Hand-over note, visit to the national postal operator's engineering depot

The operator is renewing the servo axes on its parcel sorters and will buy 1,500 units a year under an open framework tender. They need an inline planetary gearbox, frame 80, ratio 4:1, sold without a motor. Bids must fit motors and pulleys from any supplier. Depot fitters must be able to change a motor with hand tools without opening the gears. No regreasing is planned.

**Duty**
- Output 115 N m steady from a motor giving 30 N m; 230 N m in a rare emergency stop. Both directions, motor up to 4,000 rpm.
- Belt pull of 650 N at the middle of the output shaft for 30,000 hours, at a mean 100 rpm. For 10,000 hours it must stand 950 N there, or 1,200 N along the shaft.
- Backlash at the output no more than 10 arcmin.

**Fits**
- Machine: 60 mm pilot, 3 mm long; four M6 threads on a 70 mm circle, on the diagonals.
- Pulley: shaft 20 h7 x 36 mm, ending 40 mm ahead of the mounting face, with a 6 x 6 x 28 key and an M6 centre thread.
- Motor: 100 mm square flange, 95 mm pilot up to 5 mm long, four M8 on a 115 mm circle, plain shaft 19 x 40 mm.

**Room and mass**
- The sorter frame leaves a 90 mm round hole for the first 75 mm behind the mounting face. Beyond that, nothing may stand outside the motor's 100 mm square.
- Shaft tip to motor face 190 mm at most; 3.5 kg at most, because one fitter lifts it overhead with the motor on.

**Surroundings**
- Dusty halls and open loading docks with splashing: IP54 with the motor fitted. Housing temperature -25 to +90 °C.

We are a turning and gear-cutting shop. We cannot grind or hone teeth after hardening, and we have no nitriding.

The designer's answer:

Stations are in mm from the output mounting face, positive toward the motor.

## What the sorter asks of each member

1. **Loads.** At 4:1 the input sees 115/4 = 28.8 N m steady and 57.5 N m in a stop. The whole 230 N m returns through the casing to the machine. Belt pull acts at -22, ahead of every bearing.

2. **Three planets.** The ring needs three times the sun's teeth: 27, 27 and 81 at module 0.8. (27 + 81)/3 = 36 is whole, so three planets space evenly. Three also centre the sun between them; a fourth would share load only as well as we can place it. The planets orbit at 21.6 mm radius, so each pin carries 115/(3 x 0.0216) = 1,775 N, and each tooth half of that.

3. **Teeth we can make.** Sun and planets are 16MnCr5, hobbed to size and then case-hardened. Contact stress on the 16 mm face is 190 x 2.5 x √(2 x 887/(16 x 21.6)) = 1,076 MPa. With 1.5 on load for uneven sharing it is about 1,320, against roughly 1,500 allowable. The ring's hollow flank sees about 760 MPa, and 42CrMo4 tempered to 300 HV before cutting allows only about 770, so its life isn't shown. The 24 mm planets of point 8, with a ring to match, would bring the stress to 760 x √(16/24) = 620 MPa. The ring is never quenched afterwards and stays round.

## A steel ring in a light body

4. **Aluminium housing, separate ring.** Teeth cut directly in a steel body would save a joint. To the same outline, the 0.53 kg housing would weigh 0.53 x 7.85/2.7 = 1.5 kg and take the gearbox to about 4.1 kg. The 6061-T6 body is 80 mm outside and 73 mm inside round the ring.

5. **The ring is clamped, not pressed.** Warming from 20 to 90 °C opens a 73 mm aluminium bore by 73 x 12e-6 x 70 = 0.06 mm against steel. A press fit would have to exceed that cold, and would distort the teeth. The ring therefore slides in with 0.03 mm of play, and its 3 mm flange is clamped between housing and input housing. Four M4 and four M5 screws on an 83 mm circle give about 46 kN: 46 x 0.15 x 41.5 = 286 N m by friction, against 230. A dowel only clocks the stack.

6. **Flanges hidden in the adapter.** The flanges, up to 94 mm across, would not pass the frame's 90 mm hole, so they start at 87, inside the square motor adapter. The M4 screws hold the gear room shut on their own; the M5 screws add the adapter.

## Carrying planets and belt pull

7. **One-sided carrier.** A second disc of 8 mm with a 13 mm bearing behind it, less the 2.3 mm of pin end that it replaces, would use up nearly all of the 20 mm that the length has to spare, and add a third seat to align. Instead, three pins overhang a 66 x 14 mm disc made in one with the shaft. In a stop, 3,550 N acts 9.3 mm from the disc and bends a 12 mm pin to about 195 MPa. An 8 mm pin would bend (12/8)⁴ = 5 times as far and tilt its planet.

8. **Full needle sets.** Each planet runs on 28 needles of 1.5 mm, directly between pin and bore. At 14.7 kN rating they last (14.7/1.775)^(10/3) = 1,150 million turns, or about 64,000 hours at 300 rpm if the planets share evenly; at 1.5 times its share, as taken for the teeth, a set would last about 16,500, short of the 30,000 asked, so needle life is missed. A set needs 14.7 x (30,000/16,500)^0.3 = 17.6 kN, and so more length, in two rows of shorter needles, because at 15.8/1.5 = 10.5 times their thickness the present ones should get no more slender. Two rows of 9.8 mm fall just short, at 14.7 x (19.6/15.8)^(7/9) = 17.4 kN; two of 11.8 mm give 20.1, in planets 24 mm wide. But their load would stand 13.3 mm from the disc, not 9.3, and tilt them (13.3/9.3)² = 2.0 times as far, over 1.5 times the width. The pin's taper of 0.015 mm, which keeps a planet square, would have to grow to about 0.045. Half of it counts as play: 0.015 mm more at 21.6 mm radius is 2.4 arcmin, and 8.4 + 2.4 = 10.8 is over the 10 allowed. Before release, the pins' stiffness and taper, the grip of their seats and the backlash must be worked out together with the longer planets, which the model doesn't have. A caged set in this space is estimated at under 6,000.

9. **Output bearings back to back.** A 6005 and a 6006 stand 29 mm apart. The front one carries 650 x 56.5/29 = 1,266 N and lasts (11.9/1.266)³ million turns, 138,000 hours at 100 rpm. Inward thrust goes through the front bearing to a bore circlip, outward thrust through the rear one to a shoulder. A ground shim sets the pair.

## Gripping any 19 mm motor shaft

10. **Slit hub and clamp ring.** The shaft is plain, so friction must hold it. An M6 screw at 16.5 N m pulls about 16.5/(0.2 x 6) = 13.7 kN. The grip is 2π x 0.12 x 13.7 x 9.5 = 98 N m, less what closes the ring and fingers, against 57.5. The fitter reaches the screw through a plugged hole in the adapter.

11. **One input bearing.** A 6006 carries the hub. The planets centre the sun at one end and the motor steadies the other, so a second bearing would only fight them.

12. **Sealing.** Bearing lips close both ends of the gear room; O-rings of 70 x 2 and 64 x 2 close the ring's two seats. Both enter over 3 mm ramps and cross no hole. About 25 g of grease goes in. There are no cables or hoses.

## Making 1,500 a year

Turning from tube and bar needs no dies and puts related seats in one chucking.

- **Housing, input housing:** turned from thick tube. The housing's bores widen toward the rear, so one chucking reaches them all.
- **Motor adapter:** sawn from square bar, recesses and corners turned.
- **Ring gear:** turned from tempered tube and broached; the 67 mm rear bore clears the 66.8 mm tooth roots. The seat is ground last.
- **Output shaft:** turned, ground between centres, pin holes reamed from the ground journals.
- **Planet pins:** 100Cr6, turned, hardened, plunge-ground.
- **Planets, sun:** turned, hobbed, cased; bore or shank ground.
- **Input hub, clamp ring:** 42CrMo4, turned; the hub is ground before slitting.
- **Bought:** bearings, needles, washers, shims, circlips, key, pins, O-rings, screws, plug.

## Assembly and service

1. Press the dowel and carrier bearing into the housing.
2. Press the pins into the carrier, then the shaft in from behind with the inner ring backed.
3. From the front fit bore circlip, bearing shim, output bearing, shaft shim and shaft circlip.
4. Slide in the ring gear with its O-ring.
5. Fit washers, planets with needles, washers and circlips.
6. Separately build sun, hub, bearing, clamp ring and input housing.
7. Grease, turn the sun into mesh, tighten the M4 screws.
8. Fit the adapter, plug and key; run in and measure backlash and drag.

To change a motor, remove the plug, turn the clamp screw under the hole, slacken it and undo four M8 screws. The gears stay closed.

## Verdicts and weak spots

- **Ratio 4:1:** met, 1 + 81/27.
- **115 N m from 30 N m:** to be tested. It needs 115/120 = 96% efficiency, and seal drag counts against it.
- **230 N m stop:** to be tested. Casing joint holds; what closing takes off the clamp's 98 N m must be worked out. Sun flanks reach about 1,860 MPa and the ring's about 1,080, so stops must stay rare. Pin seats may just open at the edge. The key sees 230/(0.010 x 22 x 2.5) = 418 MPa, close to the yield of the C45 key itself, which must be of tempered alloy steel instead, and the pulley hub must be strong steel. That rules out some of the pulleys on the market, and shaft and key are the buyer's own sizes: may the tender ask for steel hubs? The machine's M6 screws must be class 12.9 at 16.5 N m: 4 x 13.7 x 0.15 x 35 = 288 N m. Class 10.9 at 14 N m gives 245, too near 230 for a guessed friction.
- **4,000 rpm, both ways:** heat and balance to be tested.
- **650 N, 30,000 hours:** output bearing life met at 100 rpm. At 750 rpm the front bearing falls to 18,000 hours. Tooth life to be tested. Needle life missed: at 1.5 times its share a set lasts about 16,500 hours.
- **950 N or 1,200 N, 10,000 hours:** bearing life met. At 950 N the front bearing lasts (11.9/1.85)³ million turns, about 44,000 hours; 1,200 N of thrust counts as about 1.3 x 1,200 = 1,560 N, so it lasts longer. Side load also shifts the planets, by an estimated 0.046 mm hot at 950 N, against 0.055 mm of room in the mesh. Small bearing rings could use up the rest, so their fit must be settled first; then to be tested.
- **Backlash 10 arcmin:** to be tested; 8.4 nominal. Two meshes of 0.04 mm give 6.4 and needle play 2.0. Hardening distortion uses the rest, so every unit is measured.
- **Room:** met. Body 80 mm round for 87 mm, against 90 for 75, then 100 mm square, so the adapter's bar may have no plus tolerance; 170.3 mm long, against 190.
- **3.5 kg:** met. First estimate 2.8 kg; the pieces add up to about 3.1.
- **Fits:** met at the machine: pilot 60 h7 x 3 mm, four M6 on 70 mm. At the motor the diameters and threads match, but the recess is just 5 mm deep and a 5 mm pilot may bottom, so it must be cut deeper. At the pulley met in size, but missed for pulleys from any supplier, as only strong steel hubs will do.
- **IP54:** to be tested. The adapter's front seam, the motor's face and the access plug have no seals of their own, only clamped faces. Before release the faces need sealant and the plug a sealing ring, in a deeper recess, as the present one leaves only 0.2 mm before the plug stands outside the 100 mm square.
- **-25 to +90 °C:** to be tested. Outer rings of full size grip to 80 °C and have under 0.007 mm of play at 90. Their tolerance allows 0.013 mm less, which loosens them near 60 and gives 0.02 at 90, so they must be sorted or bonded in. In the cold the housing squeezes them, so drag rises.
- **No regreasing:** to be tested.
- **Motor change:** met, with hand tools.

design.py (build123d, millimetres) builds the pieces and their assembly, and ends with product, the parts list, where each made piece names the folder of its shop programs. Its other words: bodies: what moves as one, the first standing still; joins: how the copies of a body hold; joints: a tree, each at 0 in the pose drawn; couples: gears, screws, belts and cables; order: each copy with the way it comes from, and how far; show: about six seconds of the product at work; stands: false if it is held, hung or bolted down; mounted: what a wall, door or bench holds; planet: wheels on a carrier; part_of: the larger machine; carries: the load of its use; yearly: how many are made in a year; spec: the ratings, loads, sizes and flows of such a product. Part 1 of 2:

FILE: design.py
"""Inline planetary servo gearbox, frame 80, ratio 4:1, with an adapter for a 100 mm motor.

Every made piece is built about its own Z, the gearbox's axis: z = 0 is the output mounting face,
+Z runs toward the motor and +X is up, where the key is. Names that end in _AT are stations on Z.
"""
import math
from collections import namedtuple

from build123d import *


# ---- Outside
BODY_D, BODY_L = 80, 87
PILOT_D, PILOT_L = 60, 3
COLLAR_D, COLLAR_L = 25, 1
SHAFT_D, SHAFT_L = 20, 36
PILOT_H7, SHAFT_H7 = PILOT_D - 0.015, SHAFT_D - 0.01  # both are cut to the middle of ISO 286 h7
KEY_W, KEY_H, KEY_L, KEY_FROM_TIP = 6, 6, 28, 5  # DIN 6885 A
KEYWAY_W, KEYWAY_DEEP = KEY_W - 0.02, 3.5  # DIN 6885, P9: it grips the key
ADAPTER_W, ADAPTER_L, ADAPTER_CORNER_D = 100, 43.3, 130
AXIS_HIGH = ADAPTER_W / 2
COLLAR_AT = -PILOT_L - COLLAR_L
TIP_AT = COLLAR_AT - SHAFT_L
KEY_AT = TIP_AT + KEY_FROM_TIP + KEY_L / 2
MOTOR_AT = BODY_L + ADAPTER_L

# ---- Edges, reliefs and fits
LEAD = 0.5  # lead-in chamfer of shaft ends, spigots and seats
BREAK = 0.2  # edge break
MOUTH = 0.3  # countersinks and small chamfers
ROOT, FINE_ROOT = 0.4, 0.2  # radii in turned corners, inside and outside the gearbox
RELIEF_W, RELIEF_DEEP, RELIEF_R, RELIEF_RAMP = 2.5, 0.3, 0.6, 15  # undercut DIN 509 E beside ground seats
DRILL_POINT = 140  # degrees, carbide drills
SEAL_LEAD, SEAL_LEAD_L = 1, 3  # a side and long: the ramp over which an O-ring enters its bore
JOURNAL_FIT = 0.006  # the middle of k5
PIN_FIT, SHANK_FIT = 0.035, 0.03  # planet pins in H6, the sun's shank in H7
SLIP_FIT = 0.03  # centring seats that go together by hand, and the hub's sleeve in the clamp ring
SWELL = 0.025  # the input housing's spigot grows so much as its bearing is pressed in

# ---- Holes
Tapped = namedtuple("Tapped", "d pitch drill useful deep")  # useful: the thread's length; deep: that of the drilled hole
MOUNT_HOLE, MOUNT_PCD = Tapped(6, 1, 5, 10, 13), 70  # frame 80 output face
TIP_HOLE = Tapped(6, 1, 5, 16, 21)  # DIN 332 D M6
TIP_CENTRE_D = 9.6  # its 60 degree centre
MOTOR_HOLE, MOTOR_PCD = Tapped(8, 1.25, 6.8, 16, 20), 115  # IEC 60072 flange FF115
DIAGONALS = (45, 135, 225, 315)
SQUARE = (0, 90, 180, 270)

# ---- Bought parts
Screw = namedtuple("Screw", "d length head key clear")  # key: across its socket; clear: its clearance hole
Bearing = namedtuple("Bearing", "bore outer width ball balls fit")  # ball: the diameter; balls: how many; fit: in its seat
Circlip = namedtuple("Circlip", "d t groove slot lug back hole gap")  # groove and slot: diameter and width of its groove
Shim = namedtuple("Shim", "bore outer t")  # DIN 988
SpringPin = namedtuple("SpringPin", "d length wall slot shear")  # ISO 8752; shear in kN
HOUSING_SCREW = Screw(4, 12, 7, 3, 4.5)  # ISO 4762, class 10.9, 3.5 N m, with thread locker
ADAPTER_SCREW = Screw(5, 25, 8.5, 4, 5.5)  # ISO 4762, class 10.9, 7 N m, with thread locker
CLAMP_SCREW = Screw(6, 20, 10, 5, 6.6)  # ISO 4762, class 12.9, 16.5 N m, with a locking patch
# The seats lie in P7, bored within 0.005: the outer rings grip in the aluminium to 80 C, and have under 0.007 of play at 90 C.
# Seat and journal take 0.022 to 0.028 of a bearing's clearance, which is therefore C4 (0.023 to 0.041).
OUT_BEARING = Bearing(COLLAR_D, 47, 12, 6.35, 10, 0.035)  # 6005-2RS C4
CARRIER_BEARING = IN_BEARING = Bearing(30, 55, 13, 7.1, 11, 0.04)  # 6006-2RS C4
BEARING_EDGE, CAGE_T, SEAL_T, SEAL_BACK = 0.6, 1, 1, 0.5
SHOULDER_GAP = 0.7  # between a bearing's rings, as a part of its balls' diameter
SHAFT_CLIP = Circlip(OUT_BEARING.bore, 1.2, 23.9, 1.3, 4.4, 3, 2, 4.2)  # DIN 471
PIN_CLIP = Circlip(12, 1, 11.5, 1.1, 3.3, 1.8, 1.7, 3.3)  # DIN 471
HUB_CLIP = Circlip(IN_BEARING.bore, 1.5, 28.6, 1.6, 5, 3.5, 2, 4.2)  # DIN 471
OUT_BORE_CLIP = Circlip(OUT_BEARING.outer, 1.75, 49.5, 1.85, 6.4, 4.4, 2.5, 7.3)  # DIN 472
IN_BORE_CLIP = Circlip(IN_BEARING.outer, 2, 58, 2.15, 6.8, 5, 2.5, 8)  # DIN 472
SHAFT_SHIM = Shim(OUT_BEARING.bore, 35, 0.5)  # picked by thickness to take up the shaft circlip's play
BEARING_SHIM = Shim(37, OUT_BEARING.outer, 0.5)  # ground to set output and carrier bearing 0.01 against each other
WASHER = Shim(PIN_CLIP.d, 18, 1.2)  # hardened support washer, form S
# A full set of needles, 14.7 kN, outlasts the rated 30,000 hours; a caged set of this size would last under 6,000.
# It comes packed on a loading sleeve, goes into its planet as one part, and the pin pushes the sleeve out.
NEEDLE_D, NEEDLE_L, NEEDLES = 1.5, 15.8, 28  # DIN 5402
NEEDLE_WEB = 0.4
NEEDLE_PLAY = 0.005  # on the pin's largest diameter, set by needles in grades of 0.002
BALL_PLAY, SHIM_PLAY = 0.015, 0.03  # a side
O_RING_CORD, O_RING_DEEP, O_RING_SLOT = 2, 1.5, 2.8  # squeezed by a quarter
CLAMP_PIN = SpringPin(3, 12, 0.6, 0.36, 6.32)
LOCATING_D, LOCATING_L = 4, 20  # dowel ISO 8734, m6
PLUG_D, PLUG_PITCH, PLUG_L, PLUG_COLLAR_D, PLUG_COLLAR_H, PLUG_KEY = 10, 1, 8, 14, 3, 5  # DIN 908
PLUG_RUNOUT = 1.5 * PLUG_PITCH

# ---- Gears: ratio 1 + 81 / 27
MODULE, PRESSURE_ANGLE = 0.8, 20
SUN_TEETH, PLANET_TEETH, PLANETS = 27, 27, 3
RING_TEETH = SUN_TEETH + 2 * PLANET_TEETH
RATIO = 1 + RING_TEETH / SUN_TEETH
THINNED = 0.02  # off each wheel's teeth: 0.04 of backlash a mesh; with the needles' play, 8.4 arcmin at the output
CASE = MODULE / 4  # depth of the carburised skin on sun and planets
PLANET_W, SUN_W, RING_W = 16, 18, 18  # face widths
ORBIT = MODULE * (SUN_TEETH + PLANET_TEETH) / 2
SUN_TIP_D, PLANET_TIP_D = MODULE * (SUN_TEETH + 2), MODULE * (PLANET_TEETH + 2)
RING_TIP_D = MODULE * (RING_TEETH - 1.75)  # short tips clear the planets' root fillets
RING_ROOT_D = MODULE * (RING_TEETH + 2.5)
PLANET_ANGLES = [360 * k / PLANETS for k in range(PLANETS)]

# ---- Output shaft and carrier: its two bearings stand 29 apart, back to back
OUT_BEARING_AT, CARRIER_BEARING_AT = -0.5, 28
OUT_BEARING_END_AT = OUT_BEARING_AT + OUT_BEARING.width
SHIM_AT = OUT_BEARING_AT - SHAFT_SHIM.t
OUT_BORE_CLIP_AT = OUT_BEARING_END_AT + BEARING_SHIM.t
OUT_GROOVE_AT = OUT_BORE_CLIP_AT + OUT_BORE_CLIP.t - OUT_BORE_CLIP.slot  # the circlip bears on its groove's rear flank
WAIST_D, WAIST_END_AT = 29, CARRIER_BEARING_AT - 3 * LEAD  # the output bearing's shoulder; the carrier bearing passes over it
SHOULDER_AT, SHOULDER_D = CARRIER_BEARING_AT + CARRIER_BEARING.width, 35
CARRIER_AT, CARRIER_D, CARRIER_T = SHOULDER_AT + 1, 66, 14  # the pins' seats stay shut under the rated torque
CARRIER_BACK_AT = CARRIER_AT + CARRIER_T
SUN_ROOM_D, SUN_ROOM_DEEP = 25, 1.5  # recess before the sun's end
CENTRE_D, CENTRE_DRILL, CENTRE_DEEP = 5.3, 2.5, 5  # DIN 332 A 2.5
PIN_HOLE_D, PIN_END = PIN_CLIP.d, 1.2  # PIN_END stands beyond the circlip's groove
PIN_D = PIN_HOLE_D + PIN_FIT
PIN_TAPER = 0.015  # lead correction: the raceway is thinner at the carrier, so a bent pin keeps its planet square, either way round
PLANET_PLAY = 0.1  # to each washer
PLANET_AT = CARRIER_BACK_AT + WASHER.t + PLANET_PLAY
PLANET_END_AT = PLANET_AT + PLANET_W
PLANET_BORE = PIN_D + 2 * NEEDLE_D + NEEDLE_PLAY
NEEDLE_PCD = (PIN_D + PLANET_BORE) / 2
REAR_WASHER_AT = PLANET_END_AT + PLANET_PLAY
PIN_CLIP_AT = REAR_WASHER_AT + WASHER.t
PIN_END_AT = PIN_CLIP_AT + PIN_CLIP.slot + PIN_END

# ---- Flanges of housing, ring gear and input housing, stacked inside the adapter
# The eight screws clamp them with 46 kN, which holds 285 N m by friction; the locating pin clocks all four pieces.
FLANGE_D, FLANGE_PCD = 93.5, 83
HOUSING_END_AT = BODY_L + 12
RING_FLANGE_END_AT = HOUSING_END_AT + 3
INPUT_END_AT = RING_FLANGE_END_AT + 6
CENTRING_D = 94  # the adapter's seat, on the input housing alone
HOUSING_HOLE = Tapped(HOUSING_SCREW.d, 0.7, 3.3, 8.5, 10)
ADAPTER_HOLE = Tapped(ADAPTER_SCREW.d, 0.8, 4.2, 8.8, 10.1)
HOUSING_SINK_D, HOUSING_SINK = 8, HOUSING_SCREW.d + 0.2  # the heads lie under the adapter's seat
LOCATING_ANGLES, LOCATING_DEEP, LOCATING_FREE_D = (202.5,), 7, 4.2  # the pin is tight in the housing and free in the rest
LOCATING_HOLE_D = LOCATING_D - 0.02  # reamed under size, to grip in the aluminium
LOCATING_DRILL_D, LOCATING_DRILL_DEEP = LOCATING_D - 0.2, LOCATING_DEEP + 1.5  # before and under the reamer

# ---- Ring gear: teeth, sleeve and flange in one; it is neither pressed nor quenched, so it stays round
RING_D, RING_BORE = 73, 67  # its seat in the housing, and the input housing's seat in it
RING_AT = PLANET_AT - 0.5
RING_END_AT = RING_AT + RING_W
RING_MOUTH_AT = RING_END_AT + (RING_BORE - RING_TIP_D) / 2  # the teeth end in a cone that leads the planets in
RING_SEAL_AT = HOUSING_END_AT - SEAL_LEAD_L - 3
RING_SEAL_D = RING_D - 2 * O_RING_DEEP

# ---- Input housing
INPUT_AT, IN_BEARING_AT, ABUTMENT_D = 82, 87, 49
IN_BEARING_END_AT = IN_BEARING_AT + IN_BEARING.width
INPUT_SPIGOT_D = RING_BORE - SLIP_FIT - SWELL
INPUT_SEAL_AT = RING_FLANGE_END_AT - SEAL_LEAD_L - 2  # so near the mouth that it traps little air
INPUT_SEAL_D = RING_BORE - 2 * O_RING_DEEP

# ---- Sun, input hub and clamp ring
TEETH_AT = PLANET_AT - (SUN_W - PLANET_W) / 2
HUB_AT, HUB_END_AT = TEETH_AT + SUN_W, 124  # the sun's teeth stop against the hub
SHANK_D, SHANK_L = 16, 15  # it ends before the hub's journal, which so keeps its size
# A ground land leads and centres the shank. Behind it a hard straight knurl, DIN 82 RAA 0.6 and 16.3 over its 84 crests,
# cuts its own splines in the hub at any angle; they bear 130 MPa in an emergency stop. The knurl is drawn plain
KNURL_AT, KNURL_L, CHIP_GROOVE = HUB_AT + RELIEF_W, 5, 1
NOSE_D, HUB_SHOULDER_D, HUB_SHOULDER_AT = 24, 36, IN_BEARING_AT - 4  # the nose runs between the planet pins
JOURNAL_END_AT, HUB_NECK_D, SLEEVE_D = IN_BEARING_END_AT + 4, 26, 24
MOTOR_SHAFT_D, MOTOR_BORE_DEEP = 19, 35  # takes an IEC 60072 shaft end 19 x 40
MOTOR_BORE_D = MOTOR_SHAFT_D + 0.03  # F7: the shaft slides in by hand
MOTOR_BORE_AT = HUB_END_AT - MOTOR_BORE_DEEP
SLIT_W, SLIT_AT = 1.5, JOURNAL_END_AT + 0.5  # two crossing cuts leave four fingers
CLAMP_D, CLAMP_W, CLAMP_ROOM_D = 46, 16, 52
CLAMP_AT = HUB_END_AT - CLAMP_W
CLAMP_SCREW_AT = CLAMP_AT + CLAMP_W / 2
CLAMP_SCREW_OFF, CLAMP_SEAT, CLAMP_POCKET_W = 16.5, 7, 10.5  # from the axis, above the slit
CLAMP_FLAT, CLAMP_FLAT_TURN = 20.5, -22.5  # from the axis, and about it from -Y; it balances pocket, slit and screw
CLAMP_HOLE = Tapped(CLAMP_SCREW.d, 1, 5, None, None)  # through
# The clamp pin is tight in the ring and free in the sleeve: it keeps the slack ring on, with its slit over one of the sleeve's.
CLAMP_PIN_TIP, CLAMP_PIN_FREE_D = MOTOR_SHAFT_D / 2 + 0.5, 3.5  # from the axis; the sleeve's hole

# ---- Motor adapter
MOTOR_PILOT_D, MOTOR_PILOT_DEEP = 95, 5  # IEC 60072 flange FF115
MOTOR_RECESS_D = MOTOR_PILOT_D + 0.02  # the middle of H7
POCKET_D, POCKET_DEEP = 70, 8
ADAPTER_WALL, ADAPTER_SINK_D = 8.5, 9.5  # under and round the heads of its screws
ADAPTER_SCREW_AT = INPUT_END_AT + ADAPTER_WALL
LOCATING_CLEAR_DEEP = 5.5  # over the pin's free end
ACCESS_HOLE = Tapped(PLUG_D, PLUG_PITCH, 9, PLUG_L + 3, None)  # for the key to the clamp screw
ACCESS_SINK_D, ACCESS_SINK = PLUG_COLLAR_D + 1, PLUG_COLLAR_H + 0.2  # the plug lies just under the face

TOP = (Align.CENTER, Align.CENTER, Align.MAX)
Corner = namedtuple("Corner", "d z chamfer radius", defaults=(0, 0))


def half_section(*corners):
    """The sketch that a turned piece is revolved from; a corner is a diameter and a station."""
    with BuildSketch() as section:
        with BuildLine():
            Polyline([(c.d / 2, c.z) for c in corners], close=True)
        make_face()
        for c in corners:
            vertex = section.vertices().sort_by_distance((c.d / 2, c.z, 0))[0]
            if c.chamfer:
                chamfer(vertex, c.chamfer)
            if c.radius:
                fillet(vertex, c.radius)
    return Plane.XZ * section.sketch


def groove(inner_d, outer_d, at, width):
    """The sketch of a turned groove from the station at toward the motor."""
    return half_section(Corner(inner_d, at), Corner(outer_d, at), Corner(outer_d, at + width), Corner(inner_d, at + width))


def undercut(seat_d, shoulder_at, way):
    """The corners from a shoulder to its seat, which lies on the side way (1 or -1) along Z."""
    floor_d, ramp = seat_d - 2 * RELIEF_DEEP, RELIEF_DEEP / math.tan(math.radians(RELIEF_RAMP))
    return [Corner(floor_d, shoulder_at, radius=RELIEF_R), Corner(floor_d, shoulder_at + way * (RELIEF_W - ramp)), Corner(seat_d, shoulder_at + way * RELIEF_W)]


def cone_length(d, angle=DRILL_POINT):
    return d / 2 / math.tan(math.radians(angle / 2))


def drilled_hole(d, deep):
    """A hole down from z = 0, with the drill's point."""
    with BuildPart() as hole:
        revolve(half_section(Corner(0, 0), Corner(d, 0), Corner(d, -deep), Corner(0, -deep - cone_length(d))), Axis.Z)
    return hole.part


def pin_hole(d, deep):
    """A drilled hole down from z = 0, with a lead-in."""
    with BuildPart() as hole:
        add(drilled_hole(d, deep))
        Cone(d / 2, d / 2 + MOUTH, MOUTH, align=TOP)
    return hole.part


def blind_hole(size):
    """A tapped hole down from z = 0, with its countersink."""
    with BuildPart() as hole:
        add(drilled_hole(size.drill, size.deep))
        revolve(half_section(
            Corner(0, 0), Corner(size.d + 2 * MOUTH, 0), Corner(size.d, -MOUTH), Corner(size.d, -size.useful), Corner(0, -size.useful)), Axis.Z)
    return hole.part


def on_circle(pcd, angles):
    return [(pcd / 2 * math.cos(math.radians(a)), pcd / 2 * math.sin(math.radians(a))) for a in angles]


def rear_face(at, pcd, angles):
    """Places on a bolt circle, in a face that looks toward the motor."""
    return [Pos(x, y, at) for x, y in on_circle(pcd, angles)]


def front_face(at, pcd, angles):
    """The same in a face that looks toward the output."""
    return [place * Rot(180, 0, 0) for place in rear_face(at, pcd, angles)]


def from_above(height, y, at):
    """A place whose own Z points up, across the axis."""
    return Pos(height, y, at) * Rot(0, 90, 0)


def seal_lead(bore, mouth_at):
    """The corners of the ramp into a bore that is open toward the motor."""
    return [Corner(bore + 2 * SEAL_LEAD, mouth_at), Corner(bore, mouth_at - SEAL_LEAD_L)]


def polar(r, angle):
    return r * math.cos(angle), r * math.sin(angle)


def flank(teeth, thickness, r_from, r_to, steps=6):
    """Radius and half angle along the involute of an outside tooth with that thickness at the pitch circle."""
    alpha, pitch_r = math.radians(PRESSURE_ANGLE), MODULE * teeth / 2
    base_r = pitch_r * math.cos(alpha)
    first, last = (math.sqrt(max((r / base_r) ** 2 - 1, 0)) for r in (r_from, r_to))
    rolls = [first + (last - first) * k / steps for k in range(steps + 1)]
    return [(base_r * math.hypot(1, t), thickness / (2 * pitch_r) + math.tan(alpha) - alpha - t + math.atan(t)) for t in rolls]


def tooth_gap(side, root_r):
    """The sketch of one gap about +X; side is its upper flank, starting at the root."""
    upper, lower = [polar(r, a) for r, a in side], [polar(r, -a) for r, a in side]
    with BuildSketch() as gap:
        with BuildLine():
            Spline(upper)
            Line(upper[-1], lower[-1])
            Spline(lower)
            ThreePointArc(lower[0], (root_r, 0), upper[0])
        make_face()
    return gap.sketch


def pinion_gaps(teeth, at):
    """All gaps of a hobbed wheel, with a tooth on +X."""
    pitch_r = MODULE * teeth / 2
    tooth = flank(teeth, math.pi * MODULE / 2 - THINNED, pitch_r - 0.8 * MODULE, pitch_r + 1.2 * MODULE)
    gap = tooth_gap([(r, math.pi / teeth - a) for r, a in tooth], pitch_r - 1.25 * MODULE)
    with BuildSketch(Plane.XY.offset(at)) as gaps:
        with PolarLocations(0, teeth, start_angle=180 / teeth):
            add(gap)
    return gaps.sketch


def ring_flank(tip_d):
    """One flank of a gap in the ring gear, from its root fillet in to that diameter."""
    return flank(RING_TEETH, math.pi * MODULE / 2 + THINNED, MODULE * (RING_TEETH / 2 + 1.05), tip_d / 2, steps=4)


# ---- Made pieces

def make_housing():
    """Output flange and round body in one; all its seats are bored from the rear."""
    out_seat, carrier_seat = OUT_BEARING.outer - OUT_BEARING.fit, CARRIER_BEARING.outer - CARRIER_BEARING.fit
    with BuildPart() as housing:
        revolve(half_section(
            Corner(out_seat, -PILOT_L, chamfer=LEAD), Corner(PILOT_H7, -PILOT_L, chamfer=BREAK), Corner(PILOT_H7, 0, radius=FINE_ROOT),
            Corner(BODY_D, 0, chamfer=BREAK), Corner(BODY_D, BODY_L, radius=FINE_ROOT), Corner(FLANGE_D, BODY_L, chamfer=BREAK),
            Corner(FLANGE_D, HOUSING_END_AT, chamfer=MOUTH), *seal_lead(RING_D, HOUSING_END_AT), Corner(RING_D, SHOULDER_AT, radius=ROOT),
            Corner(carrier_seat, SHOULDER_AT, chamfer=LEAD), Corner(carrier_seat, CARRIER_BEARING_AT, radius=ROOT),
            Corner(out_seat, CARRIER_BEARING_AT, chamfer=LEAD)), Axis.Z)
        revolve(groove(out_seat, OUT_BORE_CLIP.groove, OUT_GROOVE_AT, OUT_BORE_CLIP.slot), Axis.Z, mode=Mode.SUBTRACT)
        with Locations(front_face(0, MOUNT_PCD, DIAGONALS)):
            add(blind_hole(MOUNT_HOLE), mode=Mode.SUBTRACT)
        with Locations(rear_face(HOUSING_END_AT, FLANGE_PCD, DIAGONALS)):
            add(blind_hole(HOUSING_HOLE), mode=Mode.SUBTRACT)
        with Locations(rear_face(HOUSING_END_AT, FLANGE_PCD, SQUARE)):
            add(blind_hole(ADAPTER_HOLE), mode=Mode.SUBTRACT)
        with Locations(rear_face(HOUSING_END_AT, FLANGE_PCD, LOCATING_ANGLES)):
            add(drilled_hole(LOCATING_DRILL_D, LOCATING_DRILL_DEEP), mode=Mode.SUBTRACT)
            CounterSinkHole(LOCATING_HOLE_D / 2, LOCATING_HOLE_D / 2 + MOUTH, depth=LOCATING_DEEP, counter_sink_angle=90)
    return housing.part


def make_ring_gear():
    """The fixed ring, with a gap on +X. It slides into the housing, and its clamped flange carries the torque."""
    outside = RING_D - SLIP_FIT
    with BuildPart() as ring:
        revolve(half_section(
            Corner(RING_TIP_D, RING_AT, chamfer=BREAK), Corner(outside, RING_AT, chamfer=LEAD), *reversed(undercut(outside, HOUSING_END_AT, -1)),
            Corner(FLANGE_D, HOUSING_END_AT, chamfer=BREAK), Corner(FLANGE_D, RING_FLANGE_END_AT, chamfer=MOUTH),
            *seal_lead(RING_BORE, RING_FLANGE_END_AT), Corner(RING_BORE, RING_MOUTH_AT), Corner(RING_TIP_D, RING_END_AT)), Axis.Z)
        revolve(groove(RING_SEAL_D, outside, RING_SEAL_AT - O_RING_SLOT / 2, O_RING_SLOT), Axis.Z, mode=Mode.SUBTRACT)
        gap = tooth_gap(ring_flank(RING_TIP_D - MODULE / 2), RING_ROOT_D / 2)
        with BuildSketch(Plane.XY.offset(RING_AT)):
            with PolarLocations(0, RING_TEETH):
                add(gap)
        extrude(amount=RING_MOUTH_AT - RING_AT, dir=(0, 0, 1), mode=Mode.SUBTRACT)
        with Locations(rear_face(RING_FLANGE_END_AT, FLANGE_PCD, DIAGONALS)):
            Hole(HOUSING_SCREW.clear / 2)
        with Locations(rear_face(RING_FLANGE_END_AT, FLANGE_PCD, SQUARE)):
            Hole(ADAPTER_SCREW.clear / 2)
        with Locations(rear_face(RING_FLANGE_END_AT, FLANGE_PCD, LOCATING_ANGLES)):
            Hole(LOCATING_FREE_D / 2)
    return ring.part


def make_input_housing():
    """Closes the gear room. It is centred in the ring gear, seats on its flange, and centres the input bearing and the adapter."""
    seat, flange = IN_BEARING.outer - IN_BEARING.fit, CENTRING_D - SLIP_FIT
    with BuildPart() as housing:
        revolve(half_section(
            Corner(seat, INPUT_AT, chamfer=LEAD), Corner(INPUT_SPIGOT_D, INPUT_AT, chamfer=LEAD), Corner(INPUT_SPIGOT_D, RING_FLANGE_END_AT, radius=ROOT),
            Corner(flange, RING_FLANGE_END_AT, chamfer=BREAK), Corner(flange, INPUT_END_AT, chamfer=LEAD), Corner(ABUTMENT_D, INPUT_END_AT, chamfer=LEAD),
            Corner(ABUTMENT_D, IN_BEARING_END_AT, chamfer=BREAK), Corner(seat, IN_BEARING_END_AT, radius=ROOT)), Axis.Z)
        revolve(groove(seat, IN_BORE_CLIP.groove, IN_BEARING_AT - IN_BORE_CLIP.slot, IN_BORE_CLIP.slot), Axis.Z, mode=Mode.SUBTRACT)
        revolve(groove(INPUT_SEAL_D, INPUT_SPIGOT_D, INPUT_SEAL_AT - O_RING_SLOT / 2, O_RING_SLOT), Axis.Z, mode=Mode.SUBTRACT)
        with Locations(rear_face(INPUT_END_AT, FLANGE_PCD, DIAGONALS)):
            CounterBoreHole(HOUSING_SCREW.clear / 2, HOUSING_SINK_D / 2, HOUSING_SINK)
        with Locations(rear_face(INPUT_END_AT, FLANGE_PCD, SQUARE)):
            Hole(ADAPTER_SCREW.clear / 2)
        with Locations(rear_face(INPUT_END_AT, FLANGE_PCD, LOCATING_ANGLES)):
            Hole(LOCATING_FREE_D / 2)
    return housing.part


def make_motor_adapter():
    recess_at, pocket_at = MOTOR_AT - MOTOR_PILOT_DEEP, MOTOR_AT - POCKET_DEEP
    with BuildPart() as adapter:
        revolve(half_section(
            Corner(CENTRING_D, BODY_L, chamfer=LEAD), Corner(ADAPTER_CORNER_D, BODY_L), Corner(ADAPTER_CORNER_D, MOTOR_AT),
            Corner(MOTOR_RECESS_D, MOTOR_AT, chamfer=LEAD), Corner(MOTOR_RECESS_D, recess_at, radius=ROOT), Corner(POCKET_D, recess_at, chamfer=LEAD),
            Corner(POCKET_D, pocket_at, radius=ROOT), Corner(CLAMP_ROOM_D, pocket_at, chamfer=LEAD),
            Corner(CLAMP_ROOM_D, INPUT_END_AT, chamfer=LEAD), Corner(CENTRING_D, INPUT_END_AT, radius=ROOT)), Axis.Z)
        with BuildSketch(Plane.XY.offset(BODY_L)):
            Rectangle(ADAPTER_W, ADAPTER_W)
        extrude(amount=ADAPTER_L, mode=Mode.INTERSECT)
        with Locations(rear_face(MOTOR_AT, MOTOR_PCD, DIAGONALS)):
            add(blind_hole(MOTOR_HOLE), mode=Mode.SUBTRACT)
        with Locations(rear_face(recess_at, FLANGE_PCD, SQUARE)):
            CounterBoreHole(ADAPTER_SCREW.clear / 2, ADAPTER_SINK_D / 2, recess_at - ADAPTER_SCREW_AT)
        with Locations(front_face(INPUT_END_AT, FLANGE_PCD, LOCATING_ANGLES)):
            add(pin_hole(LOCATING_FREE_D, LOCATING_CLEAR_DEEP), mode=Mode.SUBTRACT)
        with Locations(from_above(ADAPTER_W / 2, CLAMP_SCREW_OFF, CLAMP_SCREW_AT)):
            CounterBoreHole(ACCESS_HOLE.d / 2, ACCESS_SINK_D / 2, ACCESS_SINK, depth=ACCESS_SINK + ACCESS_HOLE.useful)
            Hole(ACCESS_HOLE.drill / 2, depth=ADAPTER_W / 2)
    return adapter.part


def centre_hole(mouth_d, seat_d):
    """The 60 degree seat of a lathe centre, down from z = 0."""
    with BuildPart() as seat:
        Cone(seat_d / 2, mouth_d / 2, cone_length(mouth_d - seat_d, 60), align=TOP)
    return seat.part


def make_output_shaft():
    """Keyed shaft and one-sided planet carrier in one."""
    journal, rear_journal = OUT_BEARING.bore + JOURNAL_FIT, CARRIER_BEARING.bore + JOURNAL_FIT
    room_at = CARRIER_BACK_AT - SUN_ROOM_DEEP
    with BuildPart() as shaft:
        revolve(half_section(
            Corner(0, TIP_AT), Corner(SHAFT_H7, TIP_AT, chamfer=LEAD), Corner(SHAFT_H7, COLLAR_AT, radius=FINE_ROOT),
            Corner(journal, COLLAR_AT, chamfer=MOUTH), *reversed(undercut(journal, OUT_BEARING_END_AT, -1)),
            Corner(WAIST_D, OUT_BEARING_END_AT, chamfer=BREAK), Corner(WAIST_D, WAIST_END_AT), Corner(rear_journal, CARRIER_BEARING_AT),
            *reversed(undercut(rear_journal, SHOULDER_AT, -1)), Corner(SHOULDER_D, SHOULDER_AT, chamfer=BREAK),
            Corner(SHOULDER_D, CARRIER_AT, radius=ROOT), Corner(CARRIER_D, CARRIER_AT, chamfer=LEAD), Corner(CARRIER_D, CARRIER_BACK_AT, chamfer=LEAD),
            Corner(SUN_ROOM_D, CARRIER_BACK_AT), Corner(SUN_ROOM_D, room_at), Corner(0, room_at)), Axis.Z)
        revolve(groove(SHAFT_CLIP.groove, journal, SHIM_AT - SHAFT_CLIP.slot, SHAFT_CLIP.slot), Axis.Z, mode=Mode.SUBTRACT)
        with BuildSketch(Plane(from_above(SHAFT_D / 2, 0, KEY_AT))):
            SlotOverall(KEY_L, KEYWAY_W)
        extrude(amount=-KEYWAY_DEEP, mode=Mode.SUBTRACT)
        with Locations(Pos(0, 0, TIP_AT) * Rot(180, 0, 0)):
            add(blind_hole(TIP_HOLE), mode=Mode.SUBTRACT)
            add(centre_hole(TIP_CENTRE_D, TIP_HOLE.drill), mode=Mode.SUBTRACT)
        with Locations((0, 0, room_at)):
            add(drilled_hole(CENTRE_DRILL, CENTRE_DEEP), mode=Mode.SUBTRACT)
            add(centre_hole(CENTRE_D, CENTRE_DRILL), mode=Mode.SUBTRACT)
        with Locations(rear_face(CARRIER_BACK_AT, 2 * ORBIT, PLANET_ANGLES)):
            CounterSinkHole(PIN_HOLE_D / 2, PIN_HOLE_D / 2 + MOUTH, depth=CARRIER_BACK_AT - CARRIER_BEARING_AT, counter_sink_angle=90)
    return shaft.part


def make_planet_pin():
    """Pressed in until it is flush with the carrier's front."""
    with BuildPart() as pin:
        revolve(half_section(
            Corner(0, CARRIER_AT), Corner(PIN_D, CARRIER_AT, chamfer=LEAD), Corner(PIN_D, CARRIER_BACK_AT), Corner(PIN_D - PIN_TAPER, PLANET_AT),
            Corner(PIN_D, PLANET_END_AT), Corner(PIN_D, PIN_END_AT, chamfer=MOUTH), Corner(0, PIN_END_AT)), Axis.Z)
        revolve(groove(PIN_CLIP.groove, PIN_D, PIN_CLIP_AT, PIN_CLIP.slot), Axis.Z, mode=Mode.SUBTRACT)
    return pin.part


def make_planet():
    with BuildPart() as planet:
        revolve(half_section(
            Corner(PLANET_BORE, PLANET_AT, chamfer=MOUTH), Corner(PLANET_TIP_D, PLANET_AT, chamfer=LEAD),
            Corner(PLANET_TIP_D, PLANET_END_AT, chamfer=LEAD), Corner(PLANET_BORE, PLANET_END_AT, chamfer=MOUTH)), Axis.Z)
        extrude(pinion_gaps(PLANET_TEETH, PLANET_AT), amount=PLANET_W, dir=(0, 0, 1), mode=Mode.SUBTRACT)
    return planet.part


def make_sun():
    shank, end_at = SHANK_D + SHANK_FIT, HUB_AT + SHANK_L
    with BuildPart() as sun:
        revolve(half_section(
            Corner(0, TEETH_AT), Corner(SUN_TIP_D, TEETH_AT, chamfer=LEAD), Corner(SUN_TIP_D, HUB_AT, chamfer=LEAD),
            *undercut(shank, HUB_AT, 1), Corner(shank, end_at, chamfer=LEAD), Corner(0, end_at)), Axis.Z)
        revolve(groove(shank - 2 * RELIEF_DEEP, shank, KNURL_AT + KNURL_L, CHIP_GROOVE), Axis.Z, mode=Mode.SUBTRACT)
        extrude(pinion_gaps(SUN_TEETH, TEETH_AT), amount=SUN_W, dir=(0, 0, 1), mode=Mode.SUBTRACT)
    return sun.part


def make_input_hub():
    """Takes the sun's shank in its nose, and the motor shaft in a slit sleeve at the other end."""
    journal, sleeve = IN_BEARING.bore + JOURNAL_FIT, SLEEVE_D - SLIP_FIT
    with BuildPart() as hub:
        revolve(half_section(
            Corner(SHANK_D, HUB_AT, chamfer=LEAD), Corner(NOSE_D, HUB_AT, chamfer=LEAD), Corner(NOSE_D, HUB_SHOULDER_AT, radius=ROOT),
            Corner(HUB_SHOULDER_D, HUB_SHOULDER_AT, chamfer=LEAD), Corner(HUB_SHOULDER_D, IN_BEARING_AT, chamfer=BREAK),
            *undercut(journal, IN_BEARING_AT, 1), Corner(journal, JOURNAL_END_AT, chamfer=LEAD), Corner(HUB_NECK_D, JOURNAL_END_AT, radius=ROOT),
            Corner(HUB_NECK_D, CLAMP_AT), Corner(sleeve, CLAMP_AT, radius=ROOT), Corner(sleeve, HUB_END_AT, chamfer=LEAD),
            Corner(MOTOR_BORE_D, HUB_END_AT, chamfer=LEAD), Corner(MOTOR_BORE_D, MOTOR_BORE_AT), Corner(SHANK_D, MOTOR_BORE_AT)), Axis.Z)
        revolve(groove(MOTOR_SHAFT_D, MOTOR_SHAFT_D + 2 * RELIEF_DEEP, MOTOR_BORE_AT, RELIEF_W), Axis.Z, mode=Mode.SUBTRACT)
        revolve(groove(HUB_CLIP.groove, journal, IN_BEARING_END_AT, HUB_CLIP.slot), Axis.Z, mode=Mode.SUBTRACT)
        with Locations(from_above(SLEEVE_D / 2, 0, CLAMP_SCREW_AT)):
            Hole(CLAMP_PIN_FREE_D / 2, depth=SLEEVE_D / 2)
        with BuildSketch(Plane.XY.offset(SLIT_AT)):
            Rectangle(SLIT_W, HUB_SHOULDER_D)
            Rectangle(HUB_SHOULDER_D, SLIT_W)
        extrude(amount=HUB_END_AT - SLIT_AT, mode=Mode.SUBTRACT)
    return hub.part


def make_clamp_ring():
    with BuildPart() as clamp:
        revolve(half_section(
            Corner(SLEEVE_D, CLAMP_AT, chamfer=LEAD), Corner(CLAMP_D, CLAMP_AT, chamfer=LEAD),
            Corner(CLAMP_D, HUB_END_AT, chamfer=LEAD), Corner(SLEEVE_D, HUB_END_AT, chamfer=LEAD)), Axis.Z)
        with BuildSketch(Plane.XY.offset(CLAMP_AT)):
            Rectangle(SLIT_W, CLAMP_D, align=(Align.CENTER, Align.MIN))
            with Locations(Rot(0, 0, CLAMP_FLAT_TURN) * Pos(0, -CLAMP_FLAT)):
                Rectangle(CLAMP_D, CLAMP_D, align=(Align.CENTER, Align.MAX))
        extrude(amount=CLAMP_W, mode=Mode.SUBTRACT)
        with Locations(from_above(CLAMP_D / 2, CLAMP_SCREW_OFF, CLAMP_SCREW_AT)):
            Hole(CLAMP_SCREW.clear / 2, depth=CLAMP_D / 2)
            Hole(CLAMP_HOLE.d / 2)
        with Locations(from_above(CLAMP_D / 2, 0, CLAMP_SCREW_AT)):
            add(pin_hole(CLAMP_PIN.d, CLAMP_D / 2), mode=Mode.SUBTRACT)
        with BuildSketch(Plane(from_above(CLAMP_SEAT, CLAMP_SCREW_OFF + CLAMP_POCKET_W / 2, CLAMP_SCREW_AT))):
            SlotCenterToCenter(CLAMP_POCKET_W, CLAMP_POCKET_W, rotation=90)  # the head's pocket, open to the rim
        extrude(amount=CLAMP_D / 2, mode=Mode.SUBTRACT)
    return clamp.part


# ---- Bought pieces

def ball_circle(size):
    return (size.bore + size.outer) / 2


def make_bearing_ring(size, outer):
    gap = SHOULDER_GAP * size.ball
    seat_d, shoulder_d = (size.outer, ball_circle(size) + gap) if outer else (size.bore, ball_circle(size) - gap)
    with BuildPart() as ring:
        revolve(half_section(
            Corner(seat_d, 0, radius=BEARING_EDGE), Corner(shoulder_d, 0),
            Corner(shoulder_d, size.width), Corner(seat_d, size.width, radius=BEARING_EDGE)), Axis.Z)
        with Locations((0, 0, size.width / 2)):
            Torus(ball_circle(size) / 2, size.ball / 2 + BALL_PLAY, mode=Mode.SUBTRACT)
    return ring.part


def make_bearing_balls(size):
    middle = ball_circle(size)
    with BuildPart() as balls:
        revolve(groove(middle - size.ball / 3, middle + size.ball / 3, (size.width - CAGE_T) / 2, CAGE_T), Axis.Z)
        with Locations((0, 0, size.width / 2)):
            with PolarLocations(middle / 2, size.balls):
                Sphere(size.ball / 2)
    return balls.part


def make_bearing_seal(size):
    gap = SHOULDER_GAP * size.ball
    with BuildPart() as seal:
        revolve(groove(ball_circle(size) - gap, ball_circle(size) + gap, 0, SEAL_T), Axis.Z)
    return seal.part


def seal_places(size, at):
    return [Pos(0, 0, at + SEAL_BACK), Pos(0, 0, at + size.width - SEAL_BACK - SEAL_T)]


def make_needle_set():
    with BuildPart() as needles:
        with BuildSketch():
            Circle((NEEDLE_PCD + NEEDLE_WEB) / 2)
            Circle((NEEDLE_PCD - NEEDLE_WEB) / 2, mode=Mode.SUBTRACT)
            with PolarLocations(NEEDLE_PCD / 2, NEEDLES):
                Circle(NEEDLE_D / 2)
        extrude(amount=NEEDLE_L)
    return needles.part


def make_shaft_circlip(size):
    inner, lug_w = size.groove / 2, 2 * size.hole
    across = (size.gap + lug_w) / 2
    with BuildPart() as ring:
        with BuildSketch() as flat:
            with Locations((0, 0.2 * size.back)):
                Circle(inner + 0.8 * size.back)
            with Locations((-across, -0.6 * inner), (across, -0.6 * inner)):
                Rectangle(lug_w, inner + size.lug, align=(Align.CENTER, Align.MAX))
            Circle(inner + size.lug, mode=Mode.INTERSECT)
            Circle(inner, mode=Mode.SUBTRACT)
            Rectangle(size.gap, inner + 2 * size.lug, align=(Align.CENTER, Align.MAX), mode=Mode.SUBTRACT)
            fillet(flat.vertices(), 0.15 * size.back)
            down = math.sqrt((inner + size.lug - size.hole) ** 2 - across**2)
            with Locations((-across, -down), (across, -down)):
                Circle(size.hole / 2, mode=Mode.SUBTRACT)
        extrude(amount=size.t)
    return ring.part


def make_bore_circlip(size):
    outer = size.groove / 2
    reach, across = outer - size.lug + size.hole, size.gap / 2 + size.hole
    turn = math.asin(across / reach)
    with BuildPart() as ring:
        with BuildSketch() as flat:
            Circle(outer + size.back)
            with Locations((0, -0.2 * size.back)):
                Circle(outer - 0.8 * size.back, mode=Mode.SUBTRACT)
            with Locations(Rot(0, 0, math.degrees(turn)) * Pos(-size.gap / 4, -outer)):
                Rectangle(2 * size.hole + size.gap / 2, 2 * size.lug)
            mirror(about=Plane.YZ)
            Circle(outer, mode=Mode.INTERSECT)
            Rectangle(size.gap, 2 * outer, align=(Align.CENTER, Align.MAX), mode=Mode.SUBTRACT)
            fillet(flat.vertices(), 0.2 * size.back)
            with Locations(*[(side * across, -reach * math.cos(turn)) for side in (-1, 1)]):
                Circle(size.hole / 2, mode=Mode.SUBTRACT)
        extrude(amount=size.t)
    return ring.part


def make_shim(size):
    with BuildPart() as shim:
        with BuildSketch():
            Circle(size.outer / 2 - 2 * SHIM_PLAY)
            Circle(size.bore / 2 + SHIM_PLAY, mode=Mode.SUBTRACT)
        extrude(amount=size.t)
    return shim.part


def make_key():
    with BuildPart() as key:
        with BuildSketch():
            SlotOverall(KEY_L, KEY_W)
        extrude(amount=KEY_H)
        chamfer(key.faces().sort_by(Axis.Z)[0].edges(), MOUTH)  # the top edges are broken too, but drawn square
    return key.part


def make_spring_pin(size):
    with BuildPart() as pin:
        with Locations((0, 0, -size.length / 2)):
            Cylinder(size.d / 2, size.length)
            chamfer(pin.edges().filter_by(GeomType.CIRCLE), size.wall, size.wall / 2)
            Cylinder(size.d / 2 - size.wall, size.length, mode=Mode.SUBTRACT)
        with Locations((0, -size.d / 2, -size.length / 2)):
            Box(size.slot, size.d, size.length, mode=Mode.SUBTRACT)
    return pin.part


def make_locating_pin():
    with BuildPart() as pin:
        revolve(half_section(
            Corner(0, 0), Corner(LOCATING_D, 0, chamfer=MOUTH), Corner(LOCATING_D, LOCATING_L, chamfer=MOUTH), Corner(0, LOCATING_L)), Axis.Z)
    return pin.part


def make_o_ring(groove_d):
    with BuildPart() as ring:
        Torus((groove_d + O_RING_CORD) / 2, O_RING_CORD / 2)
    return ring.part


def make_cap_screw(size):
    with BuildPart() as screw:
        revolve(half_section(
            Corner(0, -size.length), Corner(size.d, -size.length, chamfer=0.12 * size.d), Corner(size.d, 0),
            Corner(size.head, 0), Corner(size.head, size.d, chamfer=0.1 * size.d), Corner(0, size.d)), Axis.Z)
        with BuildSketch(Plane.XY.offset(size.d)):
            RegularPolygon(size.key / 2, 6, major_radius=False)
        extrude(amount=-0.55 * size.d, mode=Mode.SUBTRACT)
    return screw.part


def make_access_plug():
    neck = PLUG_D - 1.6 * PLUG_PITCH
    with BuildPart() as plug:
        revolve(half_section(
            Corner(0, -PLUG_L), Corner(PLUG_D, -PLUG_L, chamfer=0.7 * PLUG_PITCH), Corner(PLUG_D, -PLUG_RUNOUT), Corner(neck, -PLUG_RUNOUT),
            Corner(neck, 0), Corner(PLUG_COLLAR_D, 0), Corner(PLUG_COLLAR_D, PLUG_COLLAR_H, chamfer=LEAD), Corner(0, PLUG_COLLAR_H)), Axis.Z)
        with BuildSketch(Plane.XY.offset(PLUG_COLLAR_H)):
            RegularPolygon(PLUG_KEY / 2, 6, major_radius=False)
        extrude(amount=-PLUG_KEY, mode=Mode.SUBTRACT)
    return plug.part


AXIS = Plane((0, 0, AXIS_HIGH), x_dir=(0, 0, 1), z_dir=(1, 0, 0)).location
ORBITS = [AXIS * Rot(0, 0, angle) * Pos(ORBIT, 0, 0) for angle in PLANET_ANGLES]


def station(at):
    return AXIS * Pos(0, 0, at)

if __name__ == "__main__":
    planet, pin, needles, washer, pin_clip = make_planet(), make_planet_pin(), make_needle_set(), make_shim(WASHER), make_shaft_circlip(PIN_CLIP)
    out_seal, carrier_seal, in_seal = make_bearing_seal(OUT_BEARING), make_bearing_seal(CARRIER_BEARING), make_bearing_seal(IN_BEARING)
    housing_screw, adapter_screw = make_cap_screw(HOUSING_SCREW), make_cap_screw(ADAPTER_SCREW)
    assembly = Compound(children=[
        AXIS * make_housing(),  # Housing-1
        AXIS * make_ring_gear(),  # Ring gear-1
        AXIS * make_input_housing(),  # Input housing-1
        AXIS * make_motor_adapter(),  # Motor adapter-1
        AXIS * make_output_shaft(),  # Output shaft-1
        AXIS * from_above(SHAFT_D / 2 - KEYWAY_DEEP, 0, KEY_AT) * make_key(),  # Key-1
        station(OUT_BEARING_AT) * make_bearing_ring(OUT_BEARING, outer=True),  # Output bearing outer ring-1
        station(OUT_BEARING_AT) * make_bearing_ring(OUT_BEARING, outer=False),  # Output bearing inner ring-1
        station(OUT_BEARING_AT) * make_bearing_balls(OUT_BEARING),  # Output bearing balls-1
        *[AXIS * place * out_seal for place in seal_places(OUT_BEARING, OUT_BEARING_AT)],  # Output bearing seal
        station(CARRIER_BEARING_AT) * make_bearing_ring(CARRIER_BEARING, outer=True),  # Carrier bearing outer ring-1
        station(CARRIER_BEARING_AT) * make_bearing_ring(CARRIER_BEARING, outer=False),  # Carrier bearing inner ring-1
        station(CARRIER_BEARING_AT) * make_bearing_balls(CARRIER_BEARING),  # Carrier bearing balls-1
        *[AXIS * place * carrier_seal for place in seal_places(CARRIER_BEARING, CARRIER_BEARING_AT)],  # Carrier bearing seal
        station(OUT_BEARING_END_AT) * make_shim(BEARING_SHIM),  # Bearing shim-1
        station(OUT_BORE_CLIP_AT) * make_bore_circlip(OUT_BORE_CLIP),  # Output bore circlip-1
        station(SHIM_AT) * make_shim(SHAFT_SHIM),  # Shaft shim-1
        station(SHIM_AT - SHAFT_CLIP.t) * Rot(0, 0, 90) * make_shaft_circlip(SHAFT_CLIP),  # Shaft circlip-1
        *[orbit * pin for orbit in ORBITS],  # Planet pin
        *[orbit * planet for orbit in ORBITS],  # Planet
        *[orbit * Pos(0, 0, PLANET_AT + (PLANET_W - NEEDLE_L) / 2) * needles for orbit in ORBITS],  # Needle set
        *[orbit * Pos(0, 0, at) * washer for at in (CARRIER_BACK_AT, REAR_WASHER_AT) for orbit in ORBITS],  # Thrust washer
        *[orbit * Pos(0, 0, PIN_CLIP_AT) * pin_clip for orbit in ORBITS],  # Pin circlip
        AXIS * make_sun(),  # Sun-1
        AXIS * make_input_hub(),  # Input hub-1
        station(IN_BEARING_AT) * make_bearing_ring(IN_BEARING, outer=True),  # Input bearing outer ring-1
        station(IN_BEARING_AT) * make_bearing_ring(IN_BEARING, outer=False),  # Input bearing inner ring-1
        station(IN_BEARING_AT) * make_bearing_balls(IN_BEARING),  # Input bearing balls-1
        *[AXIS * place * in_seal for place in seal_places(IN_BEARING, IN_BEARING_AT)],  # Input bearing seal
        station(IN_BEARING_END_AT) * make_shaft_circlip(HUB_CLIP),  # Hub circlip-1
        station(IN_BEARING_AT - IN_BORE_CLIP.t) * make_bore_circlip(IN_BORE_CLIP),  # Input bore circlip-1
        station(RING_SEAL_AT) * make_o_ring(RING_SEAL_D),  # O-ring-1
        station(INPUT_SEAL_AT) * make_o_ring(INPUT_SEAL_D),  # Input O-ring-1
        AXIS * make_clamp_ring(),  # Clamp ring-1
        AXIS * from_above(CLAMP_SEAT, CLAMP_SCREW_OFF, CLAMP_SCREW_AT) * make_cap_screw(CLAMP_SCREW),  # Clamp screw-1
        AXIS * from_above(CLAMP_PIN_TIP + CLAMP_PIN.length, 0, CLAMP_SCREW_AT) * make_spring_pin(CLAMP_PIN),  # Clamp pin-1
        *[AXIS * place * housing_screw for place in rear_face(INPUT_END_AT - HOUSING_SINK, FLANGE_PCD, DIAGONALS)],  # Housing screw
        AXIS * rear_face(HOUSING_END_AT - LOCATING_DEEP, FLANGE_PCD, LOCATING_ANGLES)[0] * make_locating_pin(),  # Locating pin-1
        *[AXIS * place * adapter_screw for place in rear_face(ADAPTER_SCREW_AT, FLANGE_PCD, SQUARE)],  # Adapter screw
        AXIS * from_above(ADAPTER_W / 2 - ACCESS_SINK, CLAMP_SCREW_OFF, CLAMP_SCREW_AT) * make_access_plug(),  # Access plug-1
    ])


# ---- The product
RATED_NM, STOP_NM, MOTOR_NM = 115, 230, 30  # at the output, steady and in an emergency stop; at the input, steady
RADIAL_N, MOST_RADIAL_N, MOST_AXIAL_N = 650, 950, 1200  # on the shaft, for 30,000 hours and for 10,000
GREY = "#bebeb6 anodised aluminium"
ALONG, FRONT, UP = [1, 0, 0], [-1, 0, 0], [0, 0, 1]
EACH = range(1, PLANETS + 1)


def copies(piece, numbers):
    return [f"{piece}-{n}" for n in numbers]


def on_axis(at):
    return [at, 0, AXIS_HIGH]


def put(names, way, travel):
    return {"put": names, "from": way, "travel": travel}


def bearing_pieces(name, number, size, rating, grams):
    """The parts of one bought bearing; rating: dynamic, in kN; grams: outer ring, inner ring, balls, one seal."""
    bought = f"ball bearing {number}-2RS C4, {size.bore} x {size.outer} x {size.width}, {rating} kN"
    looks = {"outer ring": ("bearing steel 100Cr6", "ground steel"), "inner ring": ("bearing steel 100Cr6", "ground steel"),
             "balls": ("bearing steel 100Cr6", "bright steel"), "seal": ("rubber NBR", "black rubber")}
    return {f"{name} {part}": {"bought": bought, "material": material, "finish": finish, "grams": g} for (part, (material, finish)), g in zip(looks.items(), grams)}


def whole_bearing(name):
    return [f"{name} {part}-1" for part in ("outer ring", "inner ring", "balls")] + copies(f"{name} seal", (1, 2))


def shim_piece(size, grams):
    return {"bought": f"shim ring {size.bore} x {size.outer} x {size.t}, steel, DIN 988", "material": "steel strip, cold rolled", "finish": "steel", "grams": grams}


def o_ring_piece(groove_d):
    return {"bought": f"ORING {groove_d:g}x{O_RING_CORD}", "material": "rubber NBR", "finish": "black rubber"}


def circlip_piece(size, grams):
    kind = "bore circlip DIN 472" if size.groove > size.d else "shaft circlip DIN 471"
    return {"bought": f"{kind} {size.d} x {size.t}, groove {size.groove} x {size.slot}", "material": "spring steel", "finish": "blackened spring steel", "grams": grams}


def spring_pin_piece(size, grams):
    return {"bought": f"slotted spring pin ISO 8752 {size.d} x {size.length}, heavy duty, {size.shear} kN",
            "material": "spring steel", "finish": "oiled spring steel", "grams": grams}


def screw_piece(standard, size):
    return {"bought": f"{standard} M{size.d}x{size.length}", "finish": "blackened steel"}


product = {
    "name": "Inline planetary servo gearbox, frame 80, 4:1",
    "yearly": 1500,
    "pieces": {
        "Housing": {"folder": "housing", "material": "aluminium 6061-T6", "finish": GREY},
        "Ring gear": {"folder": "ring_gear", "material": "alloy steel 42CrMo4", "finish": "blackened steel"},
        "Input housing": {"folder": "input_housing", "material": "aluminium 6061-T6", "finish": "aluminium"},
        "Motor adapter": {"folder": "motor_adapter", "material": "aluminium 6061-T6", "finish": GREY},
        "Output shaft": {"folder": "output_shaft", "material": "alloy steel 42CrMo4", "finish": "#bebeb6 ground steel"},
        "Planet pin": {"folder": "planet_pin", "material": "bearing steel 100Cr6", "finish": "ground steel"},
        "Planet": {"folder": "planet", "material": "case-hardening steel 16MnCr5", "finish": "steel"},
        "Sun": {"folder": "sun", "material": "case-hardening steel 16MnCr5", "finish": "steel"},
        "Input hub": {"folder": "input_hub", "material": "alloy steel 42CrMo4", "finish": "ground steel"},
        "Clamp ring": {"folder": "clamp_ring", "material": "alloy steel 42CrMo4", "finish": "blackened steel"},
        **bearing_pieces("Output bearing", 6005, OUT_BEARING, 11.9, (42, 21, 14, 1.5)),
        **bearing_pieces("Carrier bearing", 6006, CARRIER_BEARING, 13.8, (61, 32, 20, 2)),
        **bearing_pieces("Input bearing", 6006, IN_BEARING, 13.8, (61, 32, 20, 2)),
        "Needle set": {"bought": f"full-complement needle bearing: {NEEDLES} rollers DIN 5402, {NEEDLE_D} x {NEEDLE_L}, packed in grease on a loading sleeve",
                       "material": "bearing steel 100Cr6", "finish": "bright steel", "grams": 6.1},
        "Output bore circlip": circlip_piece(OUT_BORE_CLIP, 6.5),
        "Input bore circlip": circlip_piece(IN_BORE_CLIP, 9.6),
        "Shaft circlip": circlip_piece(SHAFT_CLIP, 1.8),
        "Hub circlip": circlip_piece(HUB_CLIP, 3.2),
        "Pin circlip": circlip_piece(PIN_CLIP, 0.5),
        "Shaft shim": shim_piece(SHAFT_SHIM, 1.9),
        "Bearing shim": shim_piece(BEARING_SHIM, 2.6),
        "Thrust washer": {"bought": f"support washer DIN 988 S {WASHER.bore} x {WASHER.outer} x {WASHER.t}, hardened and ground",
                          "material": "spring steel", "finish": "ground steel", "grams": 1.3},
        "Key": {"bought": f"parallel key DIN6885 A {KEY_W} x {KEY_H} x {KEY_L}, steel C45", "material": "steel C45", "finish": "#c8c8c4 bright steel", "grams": 7.6},
        "Clamp pin": spring_pin_piece(CLAMP_PIN, 0.4),
        "Locating pin": {"bought": f"hardened dowel pin {LOCATING_D} m6 x {LOCATING_L}, steel, ISO 8734",
                         "material": "hardened steel, 60 HRC", "finish": "ground steel", "grams": 2},
        "O-ring": o_ring_piece(RING_SEAL_D),
        "Input O-ring": o_ring_piece(INPUT_SEAL_D),
        "Housing screw": screw_piece("ISO4762", HOUSING_SCREW),
        "Adapter screw": screw_piece("ISO4762", ADAPTER_SCREW),
        "Clamp screw": screw_piece("ISO4762", CLAMP_SCREW),
        "Access plug": {"bought": f"screw plug DIN908 M{PLUG_D}x{PLUG_PITCH}, steel, hexagon socket {PLUG_KEY}",
                        "material": "mild steel S235", "finish": "zinc steel", "grams": 7.3,
                        "threads": [{"male": True, "d": PLUG_D, "pitch": PLUG_PITCH, "from": [0, 0, -PLUG_RUNOUT], "to": [0, 0, -PLUG_L]}]},
    },
    # A bare reducer: motor, brake, encoder and cables belong to the servo. The gear room holds 25 g of grease for life.
    "bodies": {
        "housing": ["Housing-1", "Ring gear-1", "Input housing-1", "Motor adapter-1"],
        "output": ["Output shaft-1", "Key-1", "Shaft shim-1", "Shaft circlip-1", "Output bearing inner ring-1", "Carrier bearing inner ring-1",
                   *copies("Planet pin", EACH), *copies("Pin circlip", EACH), *copies("Thrust washer", range(1, 2 * PLANETS + 1))],
        **{f"planet {n}": [f"Planet-{n}", f"Needle set-{n}"] for n in EACH},
        "input": ["Input hub-1", "Sun-1", "Input bearing inner ring-1", "Hub circlip-1", "Clamp ring-1", "Clamp screw-1", "Clamp pin-1"],
    },
